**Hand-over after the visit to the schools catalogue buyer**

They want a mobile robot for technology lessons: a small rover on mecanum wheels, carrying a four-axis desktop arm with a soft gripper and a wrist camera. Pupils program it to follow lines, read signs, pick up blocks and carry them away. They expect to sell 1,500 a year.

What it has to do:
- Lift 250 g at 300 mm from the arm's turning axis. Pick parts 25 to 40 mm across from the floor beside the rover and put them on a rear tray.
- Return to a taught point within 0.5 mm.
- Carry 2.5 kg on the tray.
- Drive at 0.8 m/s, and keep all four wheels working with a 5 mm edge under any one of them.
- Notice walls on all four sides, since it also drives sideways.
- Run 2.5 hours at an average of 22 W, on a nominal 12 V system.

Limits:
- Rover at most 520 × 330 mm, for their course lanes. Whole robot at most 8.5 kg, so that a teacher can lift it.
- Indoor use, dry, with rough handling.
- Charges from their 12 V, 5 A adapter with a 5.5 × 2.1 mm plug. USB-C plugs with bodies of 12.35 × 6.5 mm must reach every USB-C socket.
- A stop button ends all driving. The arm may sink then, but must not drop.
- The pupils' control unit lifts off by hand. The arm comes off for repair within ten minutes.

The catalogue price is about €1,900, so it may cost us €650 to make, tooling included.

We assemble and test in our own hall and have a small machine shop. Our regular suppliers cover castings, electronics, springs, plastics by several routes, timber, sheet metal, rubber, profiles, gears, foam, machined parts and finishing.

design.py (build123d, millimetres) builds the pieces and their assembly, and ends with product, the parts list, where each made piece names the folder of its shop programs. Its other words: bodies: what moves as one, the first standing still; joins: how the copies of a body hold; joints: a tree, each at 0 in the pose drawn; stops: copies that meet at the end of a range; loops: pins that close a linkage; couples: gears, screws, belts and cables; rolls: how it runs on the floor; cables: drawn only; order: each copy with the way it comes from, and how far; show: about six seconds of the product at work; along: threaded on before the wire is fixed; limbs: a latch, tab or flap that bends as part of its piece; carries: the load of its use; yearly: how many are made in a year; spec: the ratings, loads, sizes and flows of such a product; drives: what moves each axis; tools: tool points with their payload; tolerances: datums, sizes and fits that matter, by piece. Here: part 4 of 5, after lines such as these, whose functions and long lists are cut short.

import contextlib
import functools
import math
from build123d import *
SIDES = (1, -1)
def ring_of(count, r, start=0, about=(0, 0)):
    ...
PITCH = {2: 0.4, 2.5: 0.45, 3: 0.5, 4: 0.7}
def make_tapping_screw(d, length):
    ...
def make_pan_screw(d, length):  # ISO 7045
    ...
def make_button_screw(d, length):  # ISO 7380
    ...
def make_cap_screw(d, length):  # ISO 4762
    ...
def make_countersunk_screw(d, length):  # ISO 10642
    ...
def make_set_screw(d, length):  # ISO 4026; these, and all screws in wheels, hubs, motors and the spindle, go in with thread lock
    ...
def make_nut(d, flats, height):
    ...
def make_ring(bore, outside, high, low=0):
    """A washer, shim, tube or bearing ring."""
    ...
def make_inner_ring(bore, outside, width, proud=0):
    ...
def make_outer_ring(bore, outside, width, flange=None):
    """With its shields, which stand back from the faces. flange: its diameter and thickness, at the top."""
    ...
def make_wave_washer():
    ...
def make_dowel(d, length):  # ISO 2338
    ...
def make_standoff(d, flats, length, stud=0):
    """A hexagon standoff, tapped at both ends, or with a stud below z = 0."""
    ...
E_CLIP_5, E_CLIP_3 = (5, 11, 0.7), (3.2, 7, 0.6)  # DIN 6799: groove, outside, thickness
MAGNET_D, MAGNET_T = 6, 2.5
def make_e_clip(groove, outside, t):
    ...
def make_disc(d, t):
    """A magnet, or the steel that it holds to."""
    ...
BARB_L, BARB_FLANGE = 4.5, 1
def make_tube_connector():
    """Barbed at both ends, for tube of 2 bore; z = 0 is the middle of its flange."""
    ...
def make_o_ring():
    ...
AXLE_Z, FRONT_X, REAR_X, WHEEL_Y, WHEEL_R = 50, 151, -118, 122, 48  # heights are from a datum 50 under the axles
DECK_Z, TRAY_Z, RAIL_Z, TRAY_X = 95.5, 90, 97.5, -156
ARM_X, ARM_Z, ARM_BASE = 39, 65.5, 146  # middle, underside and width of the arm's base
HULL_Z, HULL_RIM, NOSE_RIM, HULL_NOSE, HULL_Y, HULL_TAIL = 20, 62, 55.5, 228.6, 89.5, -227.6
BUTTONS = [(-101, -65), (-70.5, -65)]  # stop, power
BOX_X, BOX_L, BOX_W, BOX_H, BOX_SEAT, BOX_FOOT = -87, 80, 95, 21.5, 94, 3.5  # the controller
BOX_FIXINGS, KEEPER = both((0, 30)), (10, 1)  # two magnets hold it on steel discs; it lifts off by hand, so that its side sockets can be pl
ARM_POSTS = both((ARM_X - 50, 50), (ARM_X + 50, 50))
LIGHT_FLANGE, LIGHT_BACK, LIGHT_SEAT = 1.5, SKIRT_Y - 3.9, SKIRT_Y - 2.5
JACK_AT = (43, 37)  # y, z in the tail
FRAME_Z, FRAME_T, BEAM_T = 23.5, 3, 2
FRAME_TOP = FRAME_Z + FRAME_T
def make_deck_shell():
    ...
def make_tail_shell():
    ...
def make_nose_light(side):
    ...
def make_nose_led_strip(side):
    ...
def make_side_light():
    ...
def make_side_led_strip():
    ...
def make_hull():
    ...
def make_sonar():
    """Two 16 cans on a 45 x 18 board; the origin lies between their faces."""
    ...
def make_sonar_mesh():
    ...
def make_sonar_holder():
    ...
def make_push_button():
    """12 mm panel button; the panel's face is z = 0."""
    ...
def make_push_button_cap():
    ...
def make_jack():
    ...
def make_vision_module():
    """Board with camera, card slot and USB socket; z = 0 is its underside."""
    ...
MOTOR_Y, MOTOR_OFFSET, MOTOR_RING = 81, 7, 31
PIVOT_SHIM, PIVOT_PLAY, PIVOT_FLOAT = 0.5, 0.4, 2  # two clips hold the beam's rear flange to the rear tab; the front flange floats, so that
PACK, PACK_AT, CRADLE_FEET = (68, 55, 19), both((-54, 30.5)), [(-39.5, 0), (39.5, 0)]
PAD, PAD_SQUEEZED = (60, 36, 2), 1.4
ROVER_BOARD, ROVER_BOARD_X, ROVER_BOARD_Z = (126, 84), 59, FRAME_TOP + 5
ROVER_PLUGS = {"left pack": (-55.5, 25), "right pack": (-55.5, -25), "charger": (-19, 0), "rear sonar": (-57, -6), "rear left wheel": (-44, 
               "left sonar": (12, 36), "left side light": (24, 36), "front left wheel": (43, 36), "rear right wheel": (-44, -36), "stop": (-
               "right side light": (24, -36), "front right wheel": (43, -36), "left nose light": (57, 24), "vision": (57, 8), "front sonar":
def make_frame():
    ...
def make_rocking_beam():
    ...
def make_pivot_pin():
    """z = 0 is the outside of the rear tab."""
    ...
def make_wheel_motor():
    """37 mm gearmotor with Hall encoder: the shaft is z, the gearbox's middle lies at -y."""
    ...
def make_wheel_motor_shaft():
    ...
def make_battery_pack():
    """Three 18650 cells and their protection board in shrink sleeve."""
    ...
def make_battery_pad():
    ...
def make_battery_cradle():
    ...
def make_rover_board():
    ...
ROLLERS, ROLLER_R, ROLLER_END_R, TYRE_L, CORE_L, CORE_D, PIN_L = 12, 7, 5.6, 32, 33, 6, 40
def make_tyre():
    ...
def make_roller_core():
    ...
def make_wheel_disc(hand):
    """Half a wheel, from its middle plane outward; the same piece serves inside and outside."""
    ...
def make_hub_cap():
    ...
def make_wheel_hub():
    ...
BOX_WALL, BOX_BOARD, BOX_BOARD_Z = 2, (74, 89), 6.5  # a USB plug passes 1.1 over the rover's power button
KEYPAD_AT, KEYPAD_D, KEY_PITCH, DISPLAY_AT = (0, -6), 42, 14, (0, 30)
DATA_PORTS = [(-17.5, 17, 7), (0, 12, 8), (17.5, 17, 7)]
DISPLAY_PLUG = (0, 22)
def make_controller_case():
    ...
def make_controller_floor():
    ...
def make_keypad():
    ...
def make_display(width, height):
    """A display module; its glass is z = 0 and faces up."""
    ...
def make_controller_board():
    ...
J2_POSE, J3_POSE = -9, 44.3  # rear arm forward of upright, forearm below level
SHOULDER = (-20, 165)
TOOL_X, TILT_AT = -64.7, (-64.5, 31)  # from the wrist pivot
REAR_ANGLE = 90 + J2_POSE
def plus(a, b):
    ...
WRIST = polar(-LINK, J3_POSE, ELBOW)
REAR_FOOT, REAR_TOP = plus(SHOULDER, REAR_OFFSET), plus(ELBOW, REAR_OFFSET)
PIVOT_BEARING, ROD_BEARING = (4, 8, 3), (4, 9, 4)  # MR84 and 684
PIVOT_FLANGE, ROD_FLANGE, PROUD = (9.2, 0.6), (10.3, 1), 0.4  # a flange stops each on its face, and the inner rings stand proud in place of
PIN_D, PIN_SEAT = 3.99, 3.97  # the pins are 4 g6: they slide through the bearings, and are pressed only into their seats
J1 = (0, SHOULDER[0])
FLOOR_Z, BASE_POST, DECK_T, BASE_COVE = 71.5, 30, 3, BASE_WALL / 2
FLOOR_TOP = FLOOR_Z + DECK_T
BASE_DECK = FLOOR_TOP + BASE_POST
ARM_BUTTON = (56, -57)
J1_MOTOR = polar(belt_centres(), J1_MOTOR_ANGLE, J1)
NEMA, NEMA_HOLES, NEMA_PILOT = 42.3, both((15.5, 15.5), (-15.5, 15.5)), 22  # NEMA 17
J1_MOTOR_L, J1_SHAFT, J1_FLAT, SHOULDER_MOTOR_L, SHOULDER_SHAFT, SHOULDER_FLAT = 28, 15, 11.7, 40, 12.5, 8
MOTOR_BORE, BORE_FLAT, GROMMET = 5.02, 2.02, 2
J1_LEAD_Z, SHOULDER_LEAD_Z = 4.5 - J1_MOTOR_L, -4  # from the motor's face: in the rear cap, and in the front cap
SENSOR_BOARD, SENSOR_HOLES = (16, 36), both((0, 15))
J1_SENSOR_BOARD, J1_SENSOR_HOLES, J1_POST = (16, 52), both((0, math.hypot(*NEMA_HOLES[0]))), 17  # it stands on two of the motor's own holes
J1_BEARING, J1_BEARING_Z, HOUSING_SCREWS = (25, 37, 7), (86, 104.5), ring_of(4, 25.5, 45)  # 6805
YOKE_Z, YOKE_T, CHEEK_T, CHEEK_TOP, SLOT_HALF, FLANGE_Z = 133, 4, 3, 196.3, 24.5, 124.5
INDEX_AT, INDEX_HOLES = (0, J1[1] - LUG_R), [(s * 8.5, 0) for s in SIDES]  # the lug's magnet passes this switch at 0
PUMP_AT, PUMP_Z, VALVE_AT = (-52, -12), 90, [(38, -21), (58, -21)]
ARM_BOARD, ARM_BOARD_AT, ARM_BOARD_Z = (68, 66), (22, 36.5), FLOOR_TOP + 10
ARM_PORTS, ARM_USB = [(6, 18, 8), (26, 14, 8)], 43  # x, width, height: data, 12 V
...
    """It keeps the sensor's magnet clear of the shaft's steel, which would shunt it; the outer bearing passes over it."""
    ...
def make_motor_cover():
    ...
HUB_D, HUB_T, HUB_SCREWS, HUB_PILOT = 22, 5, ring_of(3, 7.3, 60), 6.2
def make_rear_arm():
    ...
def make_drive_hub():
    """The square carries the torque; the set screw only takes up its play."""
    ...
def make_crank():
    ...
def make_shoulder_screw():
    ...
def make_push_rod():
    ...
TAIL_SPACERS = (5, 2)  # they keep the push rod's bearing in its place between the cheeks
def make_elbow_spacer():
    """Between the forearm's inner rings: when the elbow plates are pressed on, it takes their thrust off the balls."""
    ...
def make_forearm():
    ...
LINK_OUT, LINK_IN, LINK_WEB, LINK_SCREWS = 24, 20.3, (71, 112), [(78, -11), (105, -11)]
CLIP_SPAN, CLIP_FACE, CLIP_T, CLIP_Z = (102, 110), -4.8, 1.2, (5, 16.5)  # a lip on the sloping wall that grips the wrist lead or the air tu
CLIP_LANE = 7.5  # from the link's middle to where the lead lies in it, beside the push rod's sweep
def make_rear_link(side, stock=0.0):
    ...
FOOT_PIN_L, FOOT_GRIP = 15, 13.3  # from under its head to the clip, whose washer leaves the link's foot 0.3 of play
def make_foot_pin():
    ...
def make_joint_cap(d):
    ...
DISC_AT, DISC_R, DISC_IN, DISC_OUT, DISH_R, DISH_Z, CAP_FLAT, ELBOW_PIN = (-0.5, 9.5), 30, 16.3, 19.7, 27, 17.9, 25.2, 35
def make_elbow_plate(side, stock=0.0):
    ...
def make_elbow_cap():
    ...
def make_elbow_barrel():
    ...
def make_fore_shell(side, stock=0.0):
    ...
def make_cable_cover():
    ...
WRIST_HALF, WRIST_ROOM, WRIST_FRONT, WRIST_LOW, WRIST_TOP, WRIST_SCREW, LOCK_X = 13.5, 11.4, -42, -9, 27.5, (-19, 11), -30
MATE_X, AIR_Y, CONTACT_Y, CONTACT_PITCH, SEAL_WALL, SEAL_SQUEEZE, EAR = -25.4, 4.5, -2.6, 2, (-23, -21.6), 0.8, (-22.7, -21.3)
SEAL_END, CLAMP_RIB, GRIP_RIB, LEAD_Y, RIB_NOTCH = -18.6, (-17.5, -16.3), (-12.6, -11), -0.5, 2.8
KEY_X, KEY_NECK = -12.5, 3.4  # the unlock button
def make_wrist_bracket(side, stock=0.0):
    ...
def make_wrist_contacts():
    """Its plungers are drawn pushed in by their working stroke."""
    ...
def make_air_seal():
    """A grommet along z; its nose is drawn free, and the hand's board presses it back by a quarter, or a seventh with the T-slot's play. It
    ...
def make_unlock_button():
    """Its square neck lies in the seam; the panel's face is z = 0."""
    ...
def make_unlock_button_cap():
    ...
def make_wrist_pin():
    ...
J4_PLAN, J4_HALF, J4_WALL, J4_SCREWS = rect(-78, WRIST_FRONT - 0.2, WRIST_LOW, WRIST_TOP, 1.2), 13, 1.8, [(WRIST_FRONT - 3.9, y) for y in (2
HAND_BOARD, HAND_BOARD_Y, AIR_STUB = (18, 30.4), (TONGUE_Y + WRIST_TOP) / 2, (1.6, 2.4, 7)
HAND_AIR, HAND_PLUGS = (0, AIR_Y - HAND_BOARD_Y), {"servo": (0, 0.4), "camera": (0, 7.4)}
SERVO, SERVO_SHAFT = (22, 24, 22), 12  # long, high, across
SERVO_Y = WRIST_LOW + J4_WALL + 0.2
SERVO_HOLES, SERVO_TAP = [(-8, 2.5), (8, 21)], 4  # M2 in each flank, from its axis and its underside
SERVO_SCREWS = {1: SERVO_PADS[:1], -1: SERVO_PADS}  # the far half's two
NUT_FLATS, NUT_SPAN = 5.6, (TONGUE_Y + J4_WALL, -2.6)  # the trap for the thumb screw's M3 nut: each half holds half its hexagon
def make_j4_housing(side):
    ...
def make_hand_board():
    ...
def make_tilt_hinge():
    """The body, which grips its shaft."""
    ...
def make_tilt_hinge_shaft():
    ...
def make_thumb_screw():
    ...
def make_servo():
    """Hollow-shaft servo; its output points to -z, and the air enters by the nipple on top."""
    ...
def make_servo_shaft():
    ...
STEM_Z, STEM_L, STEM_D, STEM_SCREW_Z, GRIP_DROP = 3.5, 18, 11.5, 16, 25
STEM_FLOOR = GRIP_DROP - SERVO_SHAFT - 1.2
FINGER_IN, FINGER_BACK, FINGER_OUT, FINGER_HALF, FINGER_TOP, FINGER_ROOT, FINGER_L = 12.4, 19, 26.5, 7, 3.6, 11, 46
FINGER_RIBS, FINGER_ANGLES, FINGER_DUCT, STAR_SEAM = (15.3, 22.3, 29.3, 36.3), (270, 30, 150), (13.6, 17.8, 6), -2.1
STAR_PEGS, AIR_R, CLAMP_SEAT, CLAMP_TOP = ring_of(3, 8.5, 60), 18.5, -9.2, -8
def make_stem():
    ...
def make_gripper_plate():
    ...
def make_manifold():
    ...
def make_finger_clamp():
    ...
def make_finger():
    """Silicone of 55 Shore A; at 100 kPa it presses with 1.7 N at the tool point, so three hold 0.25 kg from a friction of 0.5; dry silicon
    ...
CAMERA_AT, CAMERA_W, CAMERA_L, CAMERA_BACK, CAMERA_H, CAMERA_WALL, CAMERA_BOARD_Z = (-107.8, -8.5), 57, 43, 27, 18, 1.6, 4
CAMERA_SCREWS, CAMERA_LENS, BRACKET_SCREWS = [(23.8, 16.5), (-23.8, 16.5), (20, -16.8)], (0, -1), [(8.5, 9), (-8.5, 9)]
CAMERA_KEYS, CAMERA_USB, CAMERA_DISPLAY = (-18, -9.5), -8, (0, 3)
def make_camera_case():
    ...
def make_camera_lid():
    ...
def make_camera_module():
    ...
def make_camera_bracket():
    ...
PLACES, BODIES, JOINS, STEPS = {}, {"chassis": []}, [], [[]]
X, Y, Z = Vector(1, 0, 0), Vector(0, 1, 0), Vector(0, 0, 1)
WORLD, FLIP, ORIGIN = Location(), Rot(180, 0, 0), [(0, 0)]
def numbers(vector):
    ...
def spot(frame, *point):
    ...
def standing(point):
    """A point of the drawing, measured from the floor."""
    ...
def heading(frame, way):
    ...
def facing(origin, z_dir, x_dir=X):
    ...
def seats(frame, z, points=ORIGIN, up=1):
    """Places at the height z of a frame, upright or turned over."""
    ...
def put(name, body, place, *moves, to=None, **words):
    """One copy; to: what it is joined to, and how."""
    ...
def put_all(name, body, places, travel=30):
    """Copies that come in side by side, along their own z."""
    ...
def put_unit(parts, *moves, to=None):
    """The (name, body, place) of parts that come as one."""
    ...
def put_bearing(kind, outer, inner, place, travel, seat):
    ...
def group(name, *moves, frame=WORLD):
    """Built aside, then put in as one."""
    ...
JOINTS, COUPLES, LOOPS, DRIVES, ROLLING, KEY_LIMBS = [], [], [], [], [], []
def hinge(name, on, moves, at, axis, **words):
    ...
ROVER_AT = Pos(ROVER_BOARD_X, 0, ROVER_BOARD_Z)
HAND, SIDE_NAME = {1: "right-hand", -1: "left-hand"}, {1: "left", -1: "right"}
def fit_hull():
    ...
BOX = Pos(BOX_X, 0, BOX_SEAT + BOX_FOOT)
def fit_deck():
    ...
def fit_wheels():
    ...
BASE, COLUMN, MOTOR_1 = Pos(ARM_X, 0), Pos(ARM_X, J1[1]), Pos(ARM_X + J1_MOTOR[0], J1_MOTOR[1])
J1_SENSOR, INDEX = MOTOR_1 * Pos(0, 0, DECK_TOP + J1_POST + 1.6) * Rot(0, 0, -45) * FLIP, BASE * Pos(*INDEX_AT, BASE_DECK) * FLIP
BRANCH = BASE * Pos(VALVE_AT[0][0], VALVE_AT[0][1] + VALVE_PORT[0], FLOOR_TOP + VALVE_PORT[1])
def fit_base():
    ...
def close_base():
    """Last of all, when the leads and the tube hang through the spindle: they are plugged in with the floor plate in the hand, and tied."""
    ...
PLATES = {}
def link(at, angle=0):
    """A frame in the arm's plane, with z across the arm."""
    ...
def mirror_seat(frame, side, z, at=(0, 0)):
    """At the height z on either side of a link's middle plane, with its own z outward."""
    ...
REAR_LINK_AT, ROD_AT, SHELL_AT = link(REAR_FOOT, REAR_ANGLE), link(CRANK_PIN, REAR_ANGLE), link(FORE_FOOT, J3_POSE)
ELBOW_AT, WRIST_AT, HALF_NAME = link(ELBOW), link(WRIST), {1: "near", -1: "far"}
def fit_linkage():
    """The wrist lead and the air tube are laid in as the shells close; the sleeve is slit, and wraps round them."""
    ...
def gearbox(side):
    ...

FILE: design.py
def fit_gearbox(axis, side, body, angle):
    frame, lay, rotor = gearbox(side), f"{axis} layshaft", f"{axis} rotor"
    lay_at, motor_at, turned = frame * Pos(LAY_X, 0), frame * Pos(MOTOR_X, 0), frame * Rot(0, 0, side * angle)
    head = mirror_seat(link(REAR_FOOT), side, DRIVE_X + PLATE_T)
    put("Foot pin", "turntable", head, Z * 40, to=("Yoke-1", PLATES[side], "press"))
    slant = Vector(30, side * 60, 0)  # in from above, behind the link
    put("Washer M4", "turntable", head * Pos(0, 0, -FOOT_GRIP), Z * -3, X * 20, slant)
    put("Foot clip", "turntable", head * Pos(0, 0, -FOOT_GRIP - E_CLIP_3[2]) * Rot(0, 0, 180), X * -20, -slant)
    put_bearing("Output bearing", "turntable", body, frame, 40, PLATES[side])
    put_bearing("Layshaft bearing", "turntable", lay, lay_at, 40, PLATES[side])
    with group(f"{axis} output", Z * 60, frame=frame):
        shaft = put(f"Output shaft {axis}", body, turned)
        gear = put("Output gear", body, frame, Z * 30, to=(shaft, "press"))
        holder = put("Magnet holder", body, frame, Z * 10, to=(shaft, "glue"))
        put("Sensor magnet", body, frame * Pos(0, 0, MAGNET_Z), Z * 10, to=(holder, "glue"))
    put("Set screw M3x6", body, turned * facing(((SQUARE - SQUARE_PLAY) / 2 + 6, 0, OUTPUT_ENDS[axis] + SQUARE_L - 0.5 - HUB_T / 2), X, Z), Z * 12)
    with group(lay, Z * 50, frame=frame):
        layshaft = put("Layshaft", lay, lay_at * Rot(0, 0, 180 / GEARS["layshaft"][1]))
        wheel = put("Layshaft wheel", lay, lay_at, Z * 20, to=(layshaft, "press"))
    put_unit([("Output bearing outer ring", "turntable", frame * Pos(0, 0, 19)), ("Output bearing inner ring", body, frame * Pos(0, 0, 19))], Z * 40)  # it slides in the case
    with group(f"{axis} motor and case", Z * 50, frame=frame):
        case = put("Gearbox case", "turntable", frame)
        put("Wave washer", "turntable", frame * Pos(0, 0, 19 + OUTPUT_BEARING[2]), Z * -25)  # a dab of grease holds it
        put_bearing("Layshaft bearing", "turntable", lay, lay_at * Pos(0, 0, 18.5), -25, case)
        face = motor_at * Pos(0, 0, CASE_TOP) * FLIP
        motor = put_unit([("Shoulder stepper", "turntable", face), ("Shoulder stepper shaft", rotor, face)], Z * -20)
        put_all("Countersunk screw M3x8", "turntable", seats(motor_at, MOTOR_SCREW_Z, NEMA_HOLES, -1))
        pinion = put("Motor pinion", rotor, motor_at, Z * -20, to=(motor[1], "glue"))
    put_all("Button screw M3x16", "turntable", seats(frame, CASE_LOW, CASE_SCREWS), 60)
    put("Sensor board", "turntable", frame * Pos(0, 0, SENSOR_Z + 1.6) * FLIP, Z * -40)
    put_all("Button screw M2.5x6", "turntable", seats(frame, SENSOR_Z + 1.6, SENSOR_HOLES), 40)
    put("Motor cover", "turntable", frame, Z * 60, to=("Turntable housing-1", "snap"))
    hinge(lay, "turntable", lay, lay_at.position, X)
    hinge(rotor, "turntable", rotor, motor_at.position, X)
    COUPLES.append({"follows": lay, "drive": axis, "ratio": -GEARS["output"][1] / GEARS["layshaft"][1], "between": [layshaft, gear]})
    COUPLES.append({"follows": rotor, "drive": lay, "ratio": -GEARS["wheel"][1] / GEARS["pinion"][1], "between": [pinion, wheel]})
    DRIVES.append({"joint": axis, "by": motor, "rated": 2.0, "peak": 3.9, "speed": 300})


SERVO_AT = Pos(ARM_X, WRIST[0] + TOOL_X, WRIST[1] + SERVO_Y)
GRIPPER_AT, CAMERA = SERVO_AT * Pos(0, 0, -GRIP_DROP), Pos(ARM_X, *plus(WRIST, CAMERA_AT))
HAND_BOARD_AT = WRIST_AT * facing((MATE_X, HAND_BOARD_Y, 0), -X, Z)
FINGERS = []


def fit_hand():
    with group("hand", Z * 50):
        far = put("J4 housing far", "wrist", WRIST_AT)
        keyed = Rot(0, 0, 90)
        servo = put_unit([("J4 servo", "wrist", SERVO_AT), ("J4 servo shaft", "gripper", SERVO_AT * keyed)], X * 30)
        put_all("Countersunk screw M2x5", "wrist", seats(WRIST_AT, -J4_HALF, SERVO_SCREWS[-1], -1))
        put("Nut M3", "wrist", Pos(ARM_X, WRIST[0] + LOCK_X, WRIST[1] + NUT_SPAN[0]), X * 20)
        with group("hand board", X * 30):
            board = put("Hand board", "wrist", HAND_BOARD_AT)
            put("Air stub", "wrist", HAND_BOARD_AT * Pos(*HAND_AIR), Z * 10, to=(board, "solder"))
        near = put("J4 housing near", "wrist", WRIST_AT, Z * 30)
        put_all("Tapping screw 2.2x9.5", "wrist", seats(WRIST_AT, 3, J4_SCREWS))
        put_all("Countersunk screw M2x5", "wrist", seats(WRIST_AT, J4_HALF, SERVO_SCREWS[1]))
        with group("gripper", Z * -20):
            star_at = GRIPPER_AT * Rot(0, 0, FINGER_ANGLES[0])
            manifold = put("Manifold", "gripper", star_at)
            plate = put("Gripper plate", "gripper", star_at, Z * 10, to=(manifold, "weld"))
            put("Stem", "gripper", GRIPPER_AT * keyed, Z * 20, to=(plate, "glue"))
            put("O-ring", "gripper", GRIPPER_AT * Pos(0, 0, STEM_FLOOR + 0.6), Z * 20)
            with group("fingers", Z * -20):
                put("Finger clamp", "gripper", star_at)
                for k, angle in enumerate(FINGER_ANGLES):  # pressure curls a finger in and vacuum opens it, along all its ribs
                    at = GRIPPER_AT * Rot(0, 0, angle)
                    finger = put("Finger", "gripper", at, Z * -20, to=(manifold, "press"))
                    FINGERS.append({"name": f"finger {k + 1}", "of": finger, "box": [[FINGER_IN - 1, -FINGER_HALF - 1, -FINGER_L - 1], [FINGER_OUT + 1, FINGER_HALF + 1, -FINGER_ROOT - 1]],
                                    "at": standing(spot(at, FINGER_BACK + 2, 0, -FINGER_ROOT - 1)), "axis": numbers(heading(at, Y)), "range": [-22, 14]})
            put_all("Tapping screw 2.2x6.5", "gripper", seats(star_at, CLAMP_SEAT, up=-1), 50)
        put("Set screw M3x3", "gripper", GRIPPER_AT * keyed * facing((2.5 + 3, 0, STEM_SCREW_Z), X, Z), Z * 10)
        with group("camera", Y * -40):
            case = put("Camera case", "camera", CAMERA)
            put("Camera display", "camera", CAMERA * Pos(*CAMERA_DISPLAY, CAMERA_H - CAMERA_WALL), Z * -25, to=(case, "glue"))
            put("Camera module", "camera", CAMERA * Pos(0, 0, CAMERA_BOARD_Z), Z * -20)
            put("Camera lid", "camera", CAMERA, Z * -20)
            put_all("Tapping screw 2.2x9.5", "camera", seats(CAMERA, 2, CAMERA_SCREWS, -1))
            bracket = put("Camera bracket", "camera", CAMERA, Y * 20)
            put_all("Tapping screw 2.2x6.5", "camera", [CAMERA * facing((x, CAMERA_BACK + 0.9, z), Y) for x, z in BRACKET_SCREWS])
        for side, half in zip(SIDES, (near, far)):
            at = mirror_seat(WRIST_AT, side, J4_HALF, TILT_AT)
            brake = put_unit([("Tilt hinge", "wrist", at), ("Tilt hinge shaft", "camera", at)], Z * 20, to=(half, "press"))
            JOINS.append([brake[1], bracket, "press"])
    put("Thumb screw", "wrist", Pos(ARM_X, WRIST[0] + LOCK_X, WRIST[1] + WRIST_LOW) * FLIP, Z * 20)
    hinge("J4", "wrist", "gripper", SERVO_AT.position, Z, range=[-135, 135])
    hinge("camera tilt", "wrist", "camera", (ARM_X, *plus(WRIST, TILT_AT)), -X, range=[0, 90], holds_by=brake)
    DRIVES.append({"joint": "J4", "by": servo, "rated": 0.1, "peak": 0.3, "speed": 200})


fit_hull()
fit_deck()
with group("arm", Z * 90):
    fit_base()
    with group("linkage", Z * 80):
        fit_linkage()
    fit_gearbox("J2", 1, "rear arm", REAR_ANGLE)
    fit_gearbox("J3", -1, "crank", J3_POSE)
    close_base()
put_all("Button screw M4x10", "chassis", seats(WORLD, FRAME_Z, ARM_POSTS, -1), 20)
fit_hand()
fit_wheels()


# ---------------------------------------------------------------- cables and air lines
CABLES = []


def cable(d, *runs, finish="black rubber", shift=Vector()):
    """Each run is a body, a frame and points in that frame; the cable curves through them all."""
    points = [(body, spot(frame, *p) + shift) for body, frame, *run in runs for p in run]
    ways = [after[1] - before[1] for before, after in zip(points[:1] + points, points[1:] + points[-1:])]
    CABLES.append({"d": d, "finish": finish, "through": [[body, standing(p), numbers(way.normalized())] for (body, p), way in zip(points, ways)]})


def three_wires(across, *runs):
    """Supply, signal and ground, side by side."""
    for k, colour in enumerate(("red", "white", "black")):
        cable(0.9, *runs, finish=f"{colour} rubber", shift=across * (k - 1))


def fixed(*points):
    return "chassis", WORLD, *points


def into(board, at, rise):
    return "chassis", board, (*at, rise), (*at, 3)


def to_rover(plug):
    return into(ROVER_AT, ROVER_PLUGS[plug], 12)


def to_arm(plug):
    return into(BASE * Pos(*ARM_BOARD_AT, ARM_BOARD_Z), ARM_PLUGS[plug], 9)


def wire_rover():
    for s in SIDES:
        side = SIDE_NAME[s]
        for pole, d, colour in ((1, 2, "red"), (0, 2, "black"), (-1, 1, "white")):  # the third is the thermistor's
            y, (u, v) = s * 24 + 2.5 * pole, ROVER_PLUGS[f"{side} pack"]
            cable(d, fixed((-40, y, FRAME_TOP + PAD_SQUEEZED + PACK[2]), (-36, y, 54), (-20, y - s, 58 + pole), (4 * pole - 2, y, 54 + pole)), into(ROVER_AT, (u + 3.96 * pole, v), 12), finish=f"{colour} rubber")
        cable(3, fixed((FRONT_X, s * (MOTOR_Y - 62.3), 68), (146, s * 10, 68), (132, s * 14, 58), (112, s * 30, 54)), to_rover(f"front {side} wheel"))
        cable(3, ("rear axle", WORLD, (-136, s * (MOTOR_Y - 62.3), 52), (-135, s * 13, 58), (-122, s * 12, 68)), fixed((-90, s * 18, 66), (-40, s * 34, 58), (3, s * 36, 55)), to_rover(f"rear {side} wheel"))
        cable(2.5, fixed((16, s * 72.3, 43.5), (21, s * 62, 45), (45, s * 48, 52), (65, s * 39, 52)), to_rover(f"{side} sonar"))
        three_wires(X, fixed((17, s * (LIGHT_BACK - 1), 52.5), (19, s * 95.3, 55), (23, s * 93, 62), (28, s * 87, 65.5), (36, s * 81, 60), (62, s * 56, 55), (78, s * 41, 52)), to_rover(f"{side} side light"))
        three_wires(X, fixed((180, s * 82.6, 82.5), (176, s * 72, 82), (150, s * 54, 82), (127, s * 38, 72), (120, s * 28, 54)), to_rover(f"{side} nose light"))
    cable(2.5, fixed((211.4, 0, 43.5), (190, -1, 44), (135, -6, 50), (121, -8, 51)), to_rover("front sonar"))
    cable(2.5, fixed((-210.4, 0, 43.5), (-170, -3, 54), (-125, -4, 57), (-60, -6, 56), (-6, -6, 54)), to_rover("rear sonar"))
    cable(3, fixed((HULL_TAIL + 13.5, *JACK_AT), (-195, 40, 40), (-165, 12, 54), (-125, 4, 57), (-60, 6, 56), (0, 5, 55), (32, 1, 53)), to_rover("charger"), finish="red rubber")
    cable(3, fixed((178, 0, 59), (165, 4, 59), (135, 8, 56), (121, 8, 53)), to_rover("vision"))
    for (x, y), plug, z in zip(BUTTONS, ("stop", "power"), (53, 58)):
        cable(3, fixed((x, y, DECK_Z - 18), (x + 4, y, 66), (-45, -62, z), (-10, -60, z), (ROVER_BOARD_X + ROVER_PLUGS[plug][0] - 7, -42, 55)), to_rover(plug), finish="red rubber")
    port = lambda k, y: (BOX_X + DATA_PORTS[k][0], y, BOX_SEAT + BOX_FOOT + BOX_BOARD_Z + 5)
    socket = lambda k, y: (ARM_X + ARM_PORTS[k][0], y, ARM_BOARD_Z + 5)
    cable(4, fixed(port(0, 42), port(0, 54), (-92, 66, 107), (-74, 68, 100), (-69, 68, 84), (-58, 63, 62), (-10, 60, 55), (36, 44, 56)), to_rover("controller"))
    cable(4, fixed(port(2, 42), port(2, 54), (-52, 72, 106), (-20, 84, 102), (25, 94, 94), socket(0, 84), socket(0, 67)))
    cable(4, fixed(socket(1, 67), socket(1, 80), (59, 89, 96), (45, 88, 101), (29, 83, 100), (21, 79.8, 88), (21, 79.8, 70), (21, 79, 61), (22.5, 71, 55.5), (26, 57, 54), (30, 44, 54)), to_rover("arm"))
    cable(0.5, ("chassis", BOX, (0, DISPLAY_AT[1], BOX_H - 4.6), (0, DISPLAY_AT[1] - 3, 13), (*DISPLAY_PLUG, 10), (*DISPLAY_PLUG, BOX_BOARD_Z + 2.6)), finish="amber plastic")


LANES = {"J2": (4.3, 1.4), "J3": (-4.3, 1.4), "wrist": (1.5, 1.6), "air": (-1.5, 1.6), "J2 sensor": (1.7, 3.8), "J3 sensor": (-1.7, 3.8)}  # across and up, within the ties


def down_spindle(lane):
    """From the tie on the yoke, through the spindle's bore where the bundle twists, to the tie on the floor plate."""
    u, v = LANES[lane]
    y, top = 4 - 1.5 * v, YOKE_Z + YOKE_T + v
    return (("turntable", COLUMN, (u, YOKE_TIE + 4, top + 0.3), (u, YOKE_TIE, top), (u, 13, top + 0.8), (u, y + 2.5, 135 + v / 2), (u, y, 125)),
            ("chassis", COLUMN, (u, y, 87), (u, y - 3, 77 + v / 3), (u, -11, FLOOR_TOP + v - 1), (u, -20, FLOOR_TOP + v + 0.2), (u, FLOOR_TIE - J1[1], FLOOR_TOP + v + 0.1)))


def round_housing(lane):
    """On from the tie, between the bearing housing and the valves."""
    u, v = LANES[lane]
    return "chassis", BASE, (u + 2, -51 + u / 3, 75.5 + v), (12, -54 + u / 3, 80 + v), (23 + v / 2, -45, 85 + u), (25 + v, -28, 87 + u), (25 + v, -10, 89 + u)


def down_arm(z):
    """From the wrist along the forearm, through the sleeve and down the rear link in its clip; the sleeve's arch gives and takes the 25 by which the wrist changes this way.
    Under the clip a slack loop stays behind the crank as the link leans forward."""
    side, lane = math.copysign(1.6, z), math.copysign(CLIP_LANE, z)
    clipped = [(x, CLIP_FACE - RIB_NOTCH / 2, lane) for x in (*CLIP_SPAN[::-1], LINK_WEB[0])]
    return (("fore link", SHELL_AT, (22, -9, z), (70, -9.5, z), (108, -8, z), (124, -1, z)), ("elbow plate", ELBOW_AT, *[(*p, z) for p in SLEEVE[1:-1]]),
            ("rear link", REAR_LINK_AT, (*SLEEVE_END, z), (121, -8.5, 0.65 * lane), *clipped, (48, -10, lane), (15, -36, lane)), ("turntable", COLUMN, (side, 38.5, 150), (side, 35, 141.8)))


SLEEVE, SLEEVE_END = [(-36, 6), (-38.5, 21), (-32, 35), (-17, 44), (6, 48), (39, 42), (59, 19), (42, -20)], (131, -16)


def wire_arm():
    base = lambda *points: ("chassis", BASE, *points)
    cable(3, base((J1_MOTOR[0], J1_MOTOR[1] - NEMA / 2 - GROMMET, BASE_DECK + J1_LEAD_Z), (-32, 14, 82), (-23, 10, 88), (-14, 15, 98)), to_arm("J1"))
    three_wires(Y, ("chassis", J1_SENSOR, (*J1_SENSOR_PLUG, 3), (J1_SENSOR_PLUG[0] + 7.4, J1_SENSOR_PLUG[1], 3)), base((-28, 29, 122.5), (-10, 32, 122.5), (8, 38, 120), (14, 42, 110), (6, 35, 99)), to_arm("J1 sensor"))
    three_wires(X, base((12.75, INDEX_AT[1], 103), (22, -52, 101), (31, -38, 101), (32, -10, 101), (22, 8, 100), (4, 30, 99)), to_arm("J1 index"))
    cable(2.5, base((PUMP_AT[0], PUMP_AT[1] + 30, PUMP_Z), (-47, 21.3, 93), (-36, 21.3, 99), (-18, 22, 101), (10, 42, 101), (44, 50, 100)), to_arm("pump"), finish="red rubber")
    for k, (x, y) in enumerate(VALVE_AT):
        cable(2.5, base((x, y + 8, FLOOR_TOP + 15), (x, y + 11, 95), (x + 3 - 4 * k, 0, 99), (52 + 3 * k, 9 + 9 * k, 99)), to_arm(f"valve {k + 1}"), finish="red rubber")
    three_wires(X, base((*ARM_BUTTON, 114.5), (58, -55, 103), (66, -42, 97), (66, 10, 97), (58, 44, 101), (30, 55, 101), (0, 53, 100)), to_arm("button"))
    for axis, s in (("J2", 1), ("J3", -1)):
        grommet = (s * (DRIVE_X + CASE_TOP - SHOULDER_LEAD_Z), MOTOR_X - NEMA / 2 - GROMMET, SHOULDER[1])
        motor = ("turntable", COLUMN, grommet, (s * 55, 14.5, 161), (s * 53, 11, 152), (s * 46, 8, 143.5), (s * 39, 13, 137.5), (s * 39.5, 30, 135.5), (s * 39, 52, 135.5), (s * 28, 65, 138), (s * 10, 58, 141), (s * 5, 42, 139.5))
        cable(2.5, motor, *down_spindle(axis), round_housing(axis), base((17 - 7 * s, 3, 98.5)), to_arm(axis))
        plug = ("turntable", gearbox(s) * Pos(0, 0, SENSOR_Z + 1.6) * FLIP, (*SENSOR_PLUG, 3), (10.5, 9, 4))
        lead = ("turntable", COLUMN, (s * 56, 14.5, 150), (s * 50, 12, 144.5), (s * 43, 11, 140.8), (s * 36, 18, 138.5), (s * 36, 50, 137.5), (s * 27, 62, 137.5), (s * 7, 56, 142.5), (s * 5, 38, 142.5))
        three_wires(X, plug, lead, *down_spindle(f"{axis} sensor"), round_housing(f"{axis} sensor"), base((27, 2, 98), (24 + 14 * s, 30 - 8 * s, 101)), to_arm(f"{axis} sensor"))
    wrist = lambda *points: ("wrist", WRIST_AT, *points)
    cable(3, wrist((-20, -1.6, 0), (GRIP_RIB[0] - 1.5, LEAD_Y, 0), (GRIP_RIB[1], LEAD_Y, 0), (GRIP_RIB[1] + 2.5, LEAD_Y + 0.4, 0), (-4.3, 4, 1), (-1.5, 12, 1.8)), *down_arm(1.8), *down_spindle("wrist"), round_housing("wrist"), base((32, 2, 98), (36, 24, 99)), to_arm("wrist"))
    for z in (-2.5, 2.5):  # the button lies between the lead's sixth core and the ground contact
        cable(0.8, wrist((KEY_X - 2.2, WRIST_LOW + 5.6, z), (KEY_X - 3.2, -2.2, z), (-17.5, -2, z), (-20, CONTACT_Y, z)))
    three_wires(Z, wrist((TOOL_X + 11, 5, 2.6), (-48, 5.5, 2.6), (-41, 9.8, 2.6)), ("wrist", HAND_BOARD_AT, (*HAND_PLUGS["servo"], 9), (*HAND_PLUGS["servo"], 5)))
    cable(0.3, ("camera", CAMERA, (0, 18, CAMERA_BOARD_Z + 1.6), (0, 20, 10), (0, 24, 12), (0, 28, 12), (0, 29.2, 12.3), (0, 29.4, 13.5), (0, 29.4, 16), (0, 29.4, 33), (0, 29.4, 35.8), (0, 30.2, 36.5)),
          wrist((-72, 28.1, 0), (-70.7, 26, 0), (-69, 24.5, 0), (-55, 24.3, 0), (-50.5, 21.5, 0), (-45.9, 18.8, 0), (-38, 20.5, 0)),
          ("wrist", HAND_BOARD_AT, (0, 13, 6), (0, 13, 3.4), (0, HAND_PLUGS["camera"][1] + 3, 2.6)), finish="amber plastic")
    cable(0.3, ("camera", CAMERA, (-8, 14, CAMERA_H - CAMERA_WALL - 2.6), (-8, 13, 11), (-8, 10, 8), (-8, 9, CAMERA_BOARD_Z + 1.6)), finish="amber plastic")
    cable(8.5, ("fore link", SHELL_AT, (125, -2, 0)), ("elbow plate", ELBOW_AT, *[(*p, 0) for p in SLEEVE[1:-1]]), ("rear link", REAR_LINK_AT, (*SLEEVE_END, 0)), finish="#dcd010 rubber")
    air = "#d8dce0 rubber"
    nipple = SERVO_Y + SERVO[1] + 3.5
    cable(3, wrist((TOOL_X + 7, nipple, 0), (-52, nipple - 1.2, 0), (-45.5, 12.5, -0.6), (-39, 5.8, 0), (MATE_X - AIR_STUB[2], AIR_Y, 0)), finish=air)
    barb = BARB_FLANGE + BARB_L  # the tube is drawn from each barb's tip
    cable(3, wrist((SEAL_END + barb, AIR_Y, 0), (GRIP_RIB[1] + 0.5, AIR_Y, 0), (-5.5, 7.5, -1), (-2.5, 14, -1.8)), *down_arm(-1.8), *down_spindle("air"),
          base((1, -52, 78), (8, -54, 85), (14, -48, 93), (18.5, -38, 96)), ("chassis", BRANCH, (BRANCH_END - barb - 2.5, -0.4, BRANCH_Z), (BRANCH_END - barb, 0, BRANCH_Z)), finish=air)
    for (x, y), z in zip(VALVE_AT, (PUMP_Z - 6, PUMP_Z + 6)):  # the pump's outlet, then its inlet
        mouth = base((PUMP_AT[0], PUMP_AT[1] - 33, z), (PUMP_AT[0] + 3, -52, z), (-40, -55, z), (-15, -62, z - 2), (12, -63, z / 2 + 40))
        cable(4.5, mouth, base((x / 2 + 8, -56, z / 2 + 40), (x - 3, y - 28, 83), (x, y - 21, FLOOR_TOP + 7.5)), finish=air)


wire_rover()
wire_arm()


# ---------------------------------------------------------------- the product
WHITE, MILKY, GREY, CHARCOAL, BLACK, YELLOW = "#eeeef0 plastic", "#c4c6ca plastic", "#56575a plastic", "#3c3d3f plastic", "#1c1c1e plastic", "#dcd010 paint"
STEEL_SHEET, STEEL_BAR, GEAR_STEEL, STAINLESS = "steel DC01", "free-cutting steel 11SMnPb30", "steel C45", "stainless steel 303"
ALU, ALU_SHEET, ALU_SECTION, ALU_CAST = "aluminium 6061-T6", "aluminium 5052-H32", "aluminium 6063-T6", "aluminium A380"
WHEEL_MOTOR = "gear motor 37 mm, 30:1, 12 V, 250 rpm without load, 0.18 N m at 0.6 A, with Hall encoder"  # it runs on the packs' 10.8 V; the encoder holds the top speed to 1 m/s
J1_STEPPER = f"stepper motor NEMA 17, 42 x 28, 1.8 deg, 1.0 A, 0.26 N m, ordered with a D shaft 5 x {J1_SHAFT}, flat {J1_FLAT} long, and flying leads from the rear cap"
SHOULDER_STEPPER = f"stepper motor NEMA 17, 42 x 40, 1.8 deg, 1.5 A, 0.42 N m, ordered with a D shaft 5 x {SHOULDER_SHAFT}, flat {SHOULDER_FLAT} long, and flying leads from the front cap"


def made(name, material, finish, **words):
    return {"folder": name.lower().replace(" ", "_").replace("-", "_"), "material": material, "finish": finish, **words}


def bought(what, finish=None, grams=None, threads=None, **words):
    return {key: value for key, value in {"bought": what, "finish": finish, "grams": grams, "threads": threads, **words}.items() if value}


def thread(male, d, pitch, z0, z1, at=(0, 0)):
    return {"male": male, "d": d, "pitch": pitch, "from": numbers((*at, z0)), "to": numbers((*at, z1))}


def tapped(d, z0, z1, points=ORIGIN):
    return [thread(False, d, PITCH[d], z0, z1, at) for at in points]


SERVO_THREADS = [{"male": False, "d": 2, "pitch": PITCH[2], "from": [s * SERVO[2] / 2, *at], "to": [s * (SERVO[2] / 2 - SERVO_TAP), *at]} for s in SIDES for at in SERVO_HOLES]


def copies_of(name, piece):
    return [place * piece for place in PLACES[name]]


if __name__ == "__main__":
    assembly = Compound(children=[
        PLACES["Hull"][0] * make_hull(),  # Hull-1
        PLACES["Deck shell"][0] * make_deck_shell(),  # Deck shell-1
        PLACES["Tail shell"][0] * make_tail_shell(),  # Tail shell-1
        PLACES["Nose light guide left"][0] * make_nose_light(1),  # Nose light guide left-1
        PLACES["Nose light guide right"][0] * make_nose_light(-1),  # Nose light guide right-1
        *copies_of("Side light guide", make_side_light()),  # Side light guide
        *copies_of("Sonar holder", make_sonar_holder()),  # Sonar holder
        *copies_of("Battery cradle", make_battery_cradle()),  # Battery cradle
        PLACES["Frame"][0] * make_frame(),  # Frame-1
        PLACES["Rocking beam"][0] * make_rocking_beam(),  # Rocking beam-1
        PLACES["Pivot pin"][0] * make_pivot_pin(),  # Pivot pin-1
        *copies_of("Wheel disc right-hand", make_wheel_disc(1)),  # Wheel disc right-hand
        *copies_of("Wheel disc left-hand", make_wheel_disc(-1)),  # Wheel disc left-hand
        *copies_of("Tyre", make_tyre()),  # Tyre
        *copies_of("Roller core", make_roller_core()),  # Roller core
        *copies_of("Wheel hub", make_wheel_hub()),  # Wheel hub
        *copies_of("Hub cap", make_hub_cap()),  # Hub cap
        PLACES["Controller case"][0] * make_controller_case(),  # Controller case-1
        PLACES["Controller floor"][0] * make_controller_floor(),  # Controller floor-1
        PLACES["Keypad"][0] * make_keypad(),  # Keypad-1
        PLACES["Rover board"][0] * make_rover_board(),  # Rover board-1
        PLACES["Controller board"][0] * make_controller_board(),  # Controller board-1
        PLACES["Arm board"][0] * make_arm_board(),  # Arm board-1
        *copies_of("Sensor board", make_sensor_board()),  # Sensor board
        PLACES["J1 sensor board"][0] * make_j1_sensor_board(),  # J1 sensor board-1
        PLACES["Hand board"][0] * make_hand_board(),  # Hand board-1
        PLACES["Plinth"][0] * make_plinth(),  # Plinth-1
        PLACES["Base shell"][0] * make_base_shell(),  # Base shell-1
        PLACES["Top plate"][0] * make_top_plate(),  # Top plate-1
        PLACES["Floor plate"][0] * make_floor_plate(),  # Floor plate-1
        PLACES["Deck plate"][0] * make_deck_plate(),  # Deck plate-1
        PLACES["Bearing housing"][0] * make_bearing_housing(),  # Bearing housing-1
        PLACES["Spindle"][0] * make_spindle(),  # Spindle-1
        PLACES["Bearing spacer"][0] * make_bearing_spacer(),  # Bearing spacer-1
        PLACES["J1 pulley"][0] * make_j1_pulley(),  # J1 pulley-1
        PLACES["Yoke"][0] * make_yoke(),  # Yoke-1
        *copies_of("Bearing plate", make_bearing_plate()),  # Bearing plate
        PLACES["Turntable housing"][0] * make_turntable_housing(),  # Turntable housing-1
        *copies_of("Gearbox case", make_gearbox_case()),  # Gearbox case
        *copies_of("Motor cover", make_motor_cover()),  # Motor cover
        *copies_of("Motor pinion", make_gear("pinion")),  # Motor pinion
        *copies_of("Layshaft wheel", make_gear("wheel")),  # Layshaft wheel
        *copies_of("Layshaft", make_layshaft()),  # Layshaft
        *copies_of("Output gear", make_gear("output")),  # Output gear
        PLACES["Output shaft J2"][0] * make_output_shaft("J2"),  # Output shaft J2-1
        PLACES["Output shaft J3"][0] * make_output_shaft("J3"),  # Output shaft J3-1
        *copies_of("Magnet holder", make_magnet_holder()),  # Magnet holder
        PLACES["Rear arm"][0] * make_rear_arm(),  # Rear arm-1
        *copies_of("Drive hub", make_drive_hub()),  # Drive hub
        PLACES["Crank"][0] * make_crank(),  # Crank-1
        PLACES["Push rod"][0] * make_push_rod(),  # Push rod-1
        PLACES["Forearm"][0] * make_forearm(),  # Forearm-1
        PLACES["Elbow spacer"][0] * make_elbow_spacer(),  # Elbow spacer-1
        PLACES["Wrist pin"][0] * make_wrist_pin(),  # Wrist pin-1
        PLACES["Rear link near"][0] * make_rear_link(1),  # Rear link near-1
        PLACES["Rear link far"][0] * make_rear_link(-1),  # Rear link far-1
        PLACES["Elbow plate near"][0] * make_elbow_plate(1),  # Elbow plate near-1
        PLACES["Elbow plate far"][0] * make_elbow_plate(-1),  # Elbow plate far-1
        PLACES["Fore shell near"][0] * make_fore_shell(1),  # Fore shell near-1
        PLACES["Fore shell far"][0] * make_fore_shell(-1),  # Fore shell far-1
        PLACES["Wrist bracket near"][0] * make_wrist_bracket(1),  # Wrist bracket near-1
        PLACES["Wrist bracket far"][0] * make_wrist_bracket(-1),  # Wrist bracket far-1
        PLACES["J4 housing near"][0] * make_j4_housing(1),  # J4 housing near-1
        PLACES["J4 housing far"][0] * make_j4_housing(-1),  # J4 housing far-1
        *copies_of("Elbow cap", make_elbow_cap()),  # Elbow cap
        PLACES["Elbow barrel"][0] * make_elbow_barrel(),  # Elbow barrel-1
        PLACES["Cable cover"][0] * make_cable_cover(),  # Cable cover-1
        *copies_of("Joint cap 20", make_joint_cap(20)),  # Joint cap 20
        *copies_of("Joint cap 18", make_joint_cap(18)),  # Joint cap 18
        PLACES["Camera case"][0] * make_camera_case(),  # Camera case-1
        PLACES["Camera bracket"][0] * make_camera_bracket(),  # Camera bracket-1
        PLACES["Camera lid"][0] * make_camera_lid(),  # Camera lid-1
        PLACES["Stem"][0] * make_stem(),  # Stem-1
        PLACES["Gripper plate"][0] * make_gripper_plate(),  # Gripper plate-1
        PLACES["Manifold"][0] * make_manifold(),  # Manifold-1
        PLACES["Finger clamp"][0] * make_finger_clamp(),  # Finger clamp-1
        PLACES["Air seal"][0] * make_air_seal(),  # Air seal-1
        *copies_of("Finger", make_finger()),  # Finger

        *copies_of("Wheel motor", make_wheel_motor()),  # Wheel motor
        *copies_of("Wheel motor shaft", make_wheel_motor_shaft()),  # Wheel motor shaft
        PLACES["J1 stepper"][0] * make_stepper(J1_MOTOR_L, J1_LEAD_Z),  # J1 stepper-1
        PLACES["J1 stepper shaft"][0] * make_stepper_shaft(J1_SHAFT, J1_FLAT),  # J1 stepper shaft-1
        *copies_of("Shoulder stepper", make_stepper(SHOULDER_MOTOR_L, SHOULDER_LEAD_Z)),  # Shoulder stepper
        *copies_of("Shoulder stepper shaft", make_stepper_shaft(SHOULDER_SHAFT, SHOULDER_FLAT)),  # Shoulder stepper shaft
        PLACES["J4 servo"][0] * make_servo(),  # J4 servo-1
        PLACES["J4 servo shaft"][0] * make_servo_shaft(),  # J4 servo shaft-1
        PLACES["Motor pulley"][0] * make_motor_pulley(),  # Motor pulley-1
        PLACES["Belt"][0] * make_belt(),  # Belt-1
        PLACES["Air pump"][0] * make_pump(),  # Air pump-1
        PLACES["Pump clip"][0] * make_pump_clip(),  # Pump clip-1
        *copies_of("Air valve", make_valve()),  # Air valve
        PLACES["Air branch"][0] * make_air_branch(),  # Air branch-1
        *copies_of("Tube connector", make_tube_connector()),  # Tube connector
        *copies_of("Cable tie", make_cable_tie()),  # Cable tie
        *copies_of("Battery pack", make_battery_pack()),  # Battery pack
        *copies_of("Battery pad", make_battery_pad()),  # Battery pad
        *copies_of("Sonar", make_sonar()),  # Sonar
        *copies_of("Sonar mesh", make_sonar_mesh()),  # Sonar mesh
        PLACES["Vision module"][0] * make_vision_module(),  # Vision module-1
        PLACES["Camera module"][0] * make_camera_module(),  # Camera module-1
        PLACES["Controller display"][0] * make_display(34, 20),  # Controller display-1
        PLACES["Camera display"][0] * make_display(43, 29),  # Camera display-1
        PLACES["Nose LED strip left"][0] * make_nose_led_strip(1),  # Nose LED strip left-1
        PLACES["Nose LED strip right"][0] * make_nose_led_strip(-1),  # Nose LED strip right-1
        *copies_of("Side LED strip", make_side_led_strip()),  # Side LED strip
        PLACES["Stop button"][0] * make_push_button(),  # Stop button-1
        PLACES["Stop button cap"][0] * make_push_button_cap(),  # Stop button cap-1
        PLACES["Power button"][0] * make_push_button(),  # Power button-1
        PLACES["Power button cap"][0] * make_push_button_cap(),  # Power button cap-1
        *copies_of("Button nut", make_nut(12, 14, 2)),  # Button nut
        PLACES["Standby button"][0] * make_arm_button(),  # Standby button-1
        PLACES["Standby button cap"][0] * make_arm_button_cap(),  # Standby button cap-1
        PLACES["Unlock button"][0] * make_unlock_button(),  # Unlock button-1
        PLACES["Unlock button cap"][0] * make_unlock_button_cap(),  # Unlock button cap-1
        PLACES["Index switch"][0] * make_index_switch(),  # Index switch-1
        PLACES["Wrist contacts"][0] * make_wrist_contacts(),  # Wrist contacts-1
        PLACES["Air stub"][0] * make_ring(*AIR_STUB),  # Air stub-1
        PLACES["Charging socket"][0] * make_jack(),  # Charging socket-1
        PLACES["Socket nut"][0] * make_nut(8, 13, 4),  # Socket nut-1
        *copies_of("J1 bearing outer ring", make_outer_ring(*J1_BEARING)),  # J1 bearing outer ring
        *copies_of("J1 bearing inner ring", make_inner_ring(*J1_BEARING)),  # J1 bearing inner ring
        *copies_of("Output bearing outer ring", make_outer_ring(*OUTPUT_BEARING)),  # Output bearing outer ring
        *copies_of("Output bearing inner ring", make_inner_ring(*OUTPUT_BEARING)),  # Output bearing inner ring
        *copies_of("Layshaft bearing outer ring", make_outer_ring(*LAY_BEARING)),  # Layshaft bearing outer ring
        *copies_of("Layshaft bearing inner ring", make_inner_ring(*LAY_BEARING)),  # Layshaft bearing inner ring
        PLACES["Arm bearing outer ring"][0] * make_outer_ring(*ARM_BEARING, ARM_FLANGE),  # Arm bearing outer ring-1
        PLACES["Arm bearing inner ring"][0] * make_inner_ring(*ARM_BEARING),  # Arm bearing inner ring-1
        *copies_of("Pivot bearing outer ring", make_outer_ring(*PIVOT_BEARING)),  # Pivot bearing outer ring
        *copies_of("Pivot bearing inner ring", make_inner_ring(*PIVOT_BEARING)),  # Pivot bearing inner ring
        *copies_of("Link bearing outer ring", make_outer_ring(*PIVOT_BEARING, PIVOT_FLANGE)),  # Link bearing outer ring
        *copies_of("Link bearing inner ring", make_inner_ring(*PIVOT_BEARING, PROUD)),  # Link bearing inner ring
        *copies_of("Rod bearing outer ring", make_outer_ring(*ROD_BEARING, ROD_FLANGE)),  # Rod bearing outer ring
        *copies_of("Rod bearing inner ring", make_inner_ring(*ROD_BEARING, PROUD)),  # Rod bearing inner ring
        *copies_of("Wave washer", make_wave_washer()),  # Wave washer
        PLACES["Locknut"][0] * make_locknut(),  # Locknut-1
        *copies_of("Sensor magnet", make_disc(MAGNET_D, MAGNET_T)),  # Sensor magnet
        *copies_of("Disc magnet", make_disc(MAGNET_D, MAGNET_T)),  # Disc magnet
        *copies_of("Keeper disc", make_disc(*KEEPER)),  # Keeper disc
        PLACES["O-ring"][0] * make_o_ring(),  # O-ring-1
        *copies_of("E-clip", make_e_clip(*E_CLIP_5)),  # E-clip
        *copies_of("Foot clip", make_e_clip(*E_CLIP_3)),  # Foot clip
        *copies_of("Base post", make_standoff(4, 7, BASE_POST)),  # Base post
        *copies_of("Arm standoff", make_standoff(4, 7, 45)),  # Arm standoff
        *copies_of("Sensor post", make_standoff(3, 5.5, J1_POST, 6)),  # Sensor post
        *copies_of("Spacer 5", make_ring(3.2, 6, 5)),  # Spacer 5
        *copies_of("Spacer 10", make_ring(3.2, 6, 10)),  # Spacer 10
        *copies_of("Pivot shim", make_ring(6.1, 12, PIVOT_SHIM)),  # Pivot shim
        PLACES["Shoulder screw"][0] * make_shoulder_screw(),  # Shoulder screw-1
        PLACES["Thumb screw"][0] * make_thumb_screw(),  # Thumb screw-1
        *copies_of("Roller pin", make_dowel(3, PIN_L)),  # Roller pin
        *copies_of("Tilt hinge", make_tilt_hinge()),  # Tilt hinge
        *copies_of("Tilt hinge shaft", make_tilt_hinge_shaft()),  # Tilt hinge shaft
        *copies_of("Link pin 4x35", make_dowel(PIN_D, ELBOW_PIN)),  # Link pin 4x35
        PLACES["Link pin 4x18"][0] * make_dowel(PIN_D, 18),  # Link pin 4x18-1
        *copies_of("Foot pin", make_foot_pin()),  # Foot pin
        PLACES["Tail spacer 5"][0] * make_ring(4.2, 8, TAIL_SPACERS[0]),  # Tail spacer 5-1
        PLACES["Tail spacer 2"][0] * make_ring(4.2, 8, TAIL_SPACERS[1]),  # Tail spacer 2-1
        *copies_of("Dowel 3x8", make_dowel(3, 8)),  # Dowel 3x8
        *copies_of("Dowel 2.5x8", make_dowel(2.5, 8)),  # Dowel 2.5x8
        *copies_of("Grooved pin 4x10", make_dowel(4, 10)),  # Grooved pin 4x10
        *copies_of("Grooved pin 3x20", make_dowel(3, 20)),  # Grooved pin 3x20
        *copies_of("Nut M3", make_nut(3, 5.5, 2.4)),  # Nut M3
        *copies_of("Nut M2.5", make_nut(2.5, 5, 2)),  # Nut M2.5
        *copies_of("Washer M4", make_ring(4.3, 9, 0.8)),  # Washer M4
        *copies_of("Washer M2.5", make_ring(2.7, 6, 0.5)),  # Washer M2.5
        *copies_of("Button screw M2.5x5", make_button_screw(2.5, 5)),  # Button screw M2.5x5
        *copies_of("Button screw M2.5x6", make_button_screw(2.5, 6)),  # Button screw M2.5x6
        *copies_of("Button screw M2.5x8", make_button_screw(2.5, 8)),  # Button screw M2.5x8
        *copies_of("Button screw M3x10", make_button_screw(3, 10)),  # Button screw M3x10
        *copies_of("Button screw M3x16", make_button_screw(3, 16)),  # Button screw M3x16
        *copies_of("Button screw M3x5", make_button_screw(3, 5)),  # Button screw M3x5
        *copies_of("Button screw M3x6", make_button_screw(3, 6)),  # Button screw M3x6
        *copies_of("Button screw M3x8", make_button_screw(3, 8)),  # Button screw M3x8
        *copies_of("Button screw M4x10", make_button_screw(4, 10)),  # Button screw M4x10
        *copies_of("Button screw M4x16", make_button_screw(4, 16)),  # Button screw M4x16
        *copies_of("Cap screw M3x4", make_cap_screw(3, 4)),  # Cap screw M3x4
        *copies_of("Countersunk screw M2x5", make_countersunk_screw(2, 5)),  # Countersunk screw M2x5
        *copies_of("Countersunk screw M3x8", make_countersunk_screw(3, 8)),  # Countersunk screw M3x8
        *copies_of("Countersunk screw M3x12", make_countersunk_screw(3, 12)),  # Countersunk screw M3x12
        *copies_of("Countersunk screw M4x10", make_countersunk_screw(4, 10)),  # Countersunk screw M4x10
        *copies_of("Pan screw M3x12", make_pan_screw(3, 12)),  # Pan screw M3x12
        PLACES["Set screw M3x3"][0] * make_set_screw(3, 3),  # Set screw M3x3-1
        *copies_of("Set screw M3x6", make_set_screw(3, 6)),  # Set screw M3x6
        *copies_of("Set screw M4x4", make_set_screw(4, 4)),  # Set screw M4x4
        *copies_of("Tapping screw 2.2x16", make_tapping_screw(2.2, 16)),  # Tapping screw 2.2x16
        *copies_of("Tapping screw 2.2x6.5", make_tapping_screw(2.2, 6.5)),  # Tapping screw 2.2x6.5
        *copies_of("Tapping screw 2.2x9.5", make_tapping_screw(2.2, 9.5)),  # Tapping screw 2.2x9.5
        *copies_of("Tapping screw 2.9x9.5", make_tapping_screw(2.9, 9.5)),  # Tapping screw 2.9x9.5
    ])

product = {
    "name": "Desktop robot arm with soft gripper on a mecanum rover",
    "yearly": 1500,
    "pieces": {
        "Hull": made("Hull", "ABS", CHARCOAL),
        "Deck shell": made("Deck shell", "ABS", WHITE),
        "Tail shell": made("Tail shell", "ABS", WHITE),
        "Nose light guide left": made("Nose light guide left", "PC", MILKY),
        "Nose light guide right": made("Nose light guide right", "PC", MILKY),
        "Side light guide": made("Side light guide", "PC", MILKY),
        "Sonar holder": made("Sonar holder", "ABS", BLACK),
        "Battery cradle": made("Battery cradle", "ABS", BLACK),
        "Frame": made("Frame", STEEL_SHEET, "zinc steel"),
        "Rocking beam": made("Rocking beam", STEEL_SHEET, "zinc steel"),
        "Pivot pin": made("Pivot pin", STEEL_BAR, "zinc steel"),
        "Wheel disc right-hand": made("Wheel disc right-hand", "PA6-GF30", GREY),
        "Wheel disc left-hand": made("Wheel disc left-hand", "PA6-GF30", GREY),
        "Tyre": made("Tyre", "rubber NR", "#262628 rubber"),
        "Roller core": made("Roller core", "brass C360", "brass"),
        "Wheel hub": made("Wheel hub", "brass C360", "brass"),
        "Hub cap": made("Hub cap", "TPE", BLACK),
        "Controller case": made("Controller case", "ABS", WHITE),
        "Controller floor": made("Controller floor", "ABS", CHARCOAL),
        "Keypad": made("Keypad", "silicone", "#eeeef0 rubber"),
        "Rover board": made("Rover board", "FR4", "green plastic"),
        "Controller board": made("Controller board", "FR4", "green plastic"),
        "Arm board": made("Arm board", "FR4", "green plastic"),
        "Sensor board": made("Sensor board", "FR4", "green plastic"),
        "J1 sensor board": made("J1 sensor board", "FR4", "green plastic"),
        "Hand board": made("Hand board", "FR4", "green plastic"),
        "Plinth": made("Plinth", "ABS", CHARCOAL),
        "Base shell": made("Base shell", "ABS", WHITE),
        "Top plate": made("Top plate", "acrylic", "#303236 plastic"),
        "Floor plate": made("Floor plate", ALU_SHEET, "aluminium"),
        "Deck plate": made("Deck plate", ALU_SHEET, "aluminium"),
        "Bearing housing": made("Bearing housing", ALU, "aluminium"),
        "Spindle": made("Spindle", ALU, "aluminium"),
        "Bearing spacer": made("Bearing spacer", ALU, "aluminium"),
        "J1 pulley": made("J1 pulley", "PA6-GF30", BLACK),
        "Yoke": made("Yoke", ALU_SHEET, "aluminium"),
        "Bearing plate": made("Bearing plate", ALU_SHEET, "aluminium"),
        "Turntable housing": made("Turntable housing", "ABS", WHITE),
        "Gearbox case": made("Gearbox case", ALU_CAST, "aluminium"),
        "Motor cover": made("Motor cover", "ABS", CHARCOAL),
        "Motor pinion": made("Motor pinion", GEAR_STEEL, "steel"),
        "Layshaft wheel": made("Layshaft wheel", "brass C360", "brass"),
        "Layshaft": made("Layshaft", GEAR_STEEL, "steel"),
        "Output gear": made("Output gear", GEAR_STEEL, "steel"),
        "Output shaft J2": made("Output shaft J2", GEAR_STEEL, "steel"),
        "Output shaft J3": made("Output shaft J3", GEAR_STEEL, "steel"),
        "Magnet holder": made("Magnet holder", ALU, "aluminium"),
        "Rear arm": made("Rear arm", ALU_SECTION, YELLOW),
        "Drive hub": made("Drive hub", STEEL_BAR, "blackened steel"),
        "Crank": made("Crank", STEEL_SHEET, "blackened steel"),
        "Push rod": made("Push rod", STEEL_SHEET, "blackened steel"),
        "Forearm": made("Forearm", ALU_SECTION, "aluminium"),
        "Elbow spacer": made("Elbow spacer", "brass C360", "brass"),
        "Wrist pin": made("Wrist pin", STAINLESS, "stainless steel"),
        "Rear link near": made("Rear link near", "ABS", WHITE),
        "Rear link far": made("Rear link far", "ABS", WHITE),
        "Elbow plate near": made("Elbow plate near", "ABS", WHITE),
        "Elbow plate far": made("Elbow plate far", "ABS", WHITE),
        "Fore shell near": made("Fore shell near", "ABS", WHITE),
        "Fore shell far": made("Fore shell far", "ABS", WHITE),
        "Wrist bracket near": made("Wrist bracket near", "ABS", WHITE),
        "Wrist bracket far": made("Wrist bracket far", "ABS", WHITE),
        "J4 housing near": made("J4 housing near", "ABS", WHITE),
        "J4 housing far": made("J4 housing far", "ABS", WHITE),
        "Elbow cap": made("Elbow cap", "ABS", WHITE),
        "Elbow barrel": made("Elbow barrel", "ABS", WHITE),
        "Cable cover": made("Cable cover", "ABS", WHITE),
        "Joint cap 20": made("Joint cap 20", "ABS", WHITE),
        "Joint cap 18": made("Joint cap 18", "ABS", WHITE),
        "Camera case": made("Camera case", "ABS", WHITE),
        "Camera bracket": made("Camera bracket", "ABS", WHITE),
        "Camera lid": made("Camera lid", "ABS", WHITE),
        "Stem": made("Stem", ALU, "#3c3d3f paint"),
        "Gripper plate": made("Gripper plate", "ABS", CHARCOAL),
        "Manifold": made("Manifold", "ABS", CHARCOAL),
        "Finger clamp": made("Finger clamp", "ABS", CHARCOAL),
        "Air seal": made("Air seal", "silicone", "#3c3d3f rubber"),
        "Finger": made("Finger", "silicone", "#3c3d3f rubber"),
        "Wheel motor": bought(WHEEL_MOTOR, "steel", 165, tapped(3, 0, -3.5, ring_of(6, MOTOR_RING / 2, 30, (0, -MOTOR_OFFSET)))),
        "Wheel motor shaft": bought(WHEEL_MOTOR, "steel", 7),
        "J1 stepper": bought(J1_STEPPER, "blackened steel", 170, tapped(3, 0, -4.5, NEMA_HOLES)),
        "J1 stepper shaft": bought(J1_STEPPER, "steel", 3),
        "Shoulder stepper": bought(SHOULDER_STEPPER, "blackened steel", 270, tapped(3, 0, -4.5, NEMA_HOLES)),
        "Shoulder stepper shaft": bought(SHOULDER_STEPPER, "steel", 3),
        "J4 servo": bought("hollow-shaft servo 5 V, 0.3 N m, with potentiometer", BLACK, 22, SERVO_THREADS),
        "J4 servo shaft": bought("hollow-shaft servo 5 V, 0.3 N m, with potentiometer", "steel", 5),
        "Motor pulley": bought("timing pulley GT2, 20 teeth, 10 wide, without hub, D bore 5", "aluminium", 3.5),
        "Belt": bought("timing belt GT2, 2 mm pitch, 10 wide, 336 long", "black rubber", 4.5, material="rubber CR"),
        "Air pump": bought("diaphragm air pump 5 V 4 W, +100 / -55 kPa", "steel", 62),
        "Pump clip": bought("rubber-lined clip 24 x 12", "zinc steel", 7),
        "Air valve": bought("solenoid valve 3/2, 5 V 1 W", "zinc steel", 14),
        "Air branch": bought("rubber F-piece, two sockets for 3 mm nipples and one for a 2.6 mm barb", "black rubber", 1, material="rubber EPDM"),
        "Tube connector": bought("straight barbed connector for tube of 2 mm bore, nylon", WHITE, 0.05, material="PA6"),
        "Cable tie": bought("cable tie 2.5 x 100, nylon, 80 N", BLACK, 0.2, material="PA6", flexible=True),
        "Battery pack": bought("lithium-ion pack 3S1P 18650, 10.8 V 3.0 Ah 32.4 Wh, with protection board and thermistor", "#2a5db0 plastic", 160),
        "Battery pad": bought("self-adhesive foam pad 60 x 36 x 2", "black rubber", 0.4, material="foam"),
        "Sonar": bought("ultrasonic range sensor 40 kHz, 5 V 15 mA", "aluminium", 9),
        "Sonar mesh": bought("ultrasonic range sensor 40 kHz, 5 V 15 mA", CHARCOAL, 0.2),
        "Vision module": bought("AI camera module 5 V 1.5 W, with card slot and USB-C", BLACK, 14),
        "Camera module": bought("AI camera module 5 V 1.5 W, with lens, two keys and USB-C", BLACK, 12),
        "Controller display": bought("OLED display 1.1 inch, 3.3 V 0.1 W", "#15161a plastic", 3),
        "Camera display": bought("TFT display 1.8 inch, 3.3 V 0.2 W", "#15161a plastic", 4),
        "Nose LED strip left": bought("flexible RGB LED strip 5 V 0.6 W, 5 wide, cut to 55", WHITE, 0.6),
        "Nose LED strip right": bought("flexible RGB LED strip 5 V 0.6 W, 5 wide, cut to 55", WHITE, 0.6),
        "Side LED strip": bought("flexible RGB LED strip 5 V 0.3 W, 4 wide, cut to 29", WHITE, 0.3),
        "Stop button": bought("latching stop push button 12 mm, normally closed, 30 V 5 A", CHARCOAL, 8, [thread(True, 12, 0.75, 0, -12)]),
        "Stop button cap": bought("latching stop push button 12 mm, normally closed, 30 V 5 A", "#d8201c plastic", 1),
        "Power button": bought("latching push button 12 mm, 30 V 5 A", CHARCOAL, 8, [thread(True, 12, 0.75, 0, -12)]),
        "Power button cap": bought("latching push button 12 mm, 30 V 5 A", GREY, 1),
        "Button nut": bought("thin panel nut M12x0.75, hexagon 14, 2 thick, brass", "brass", 1, [thread(False, 12, 0.75, 0, 2)]),
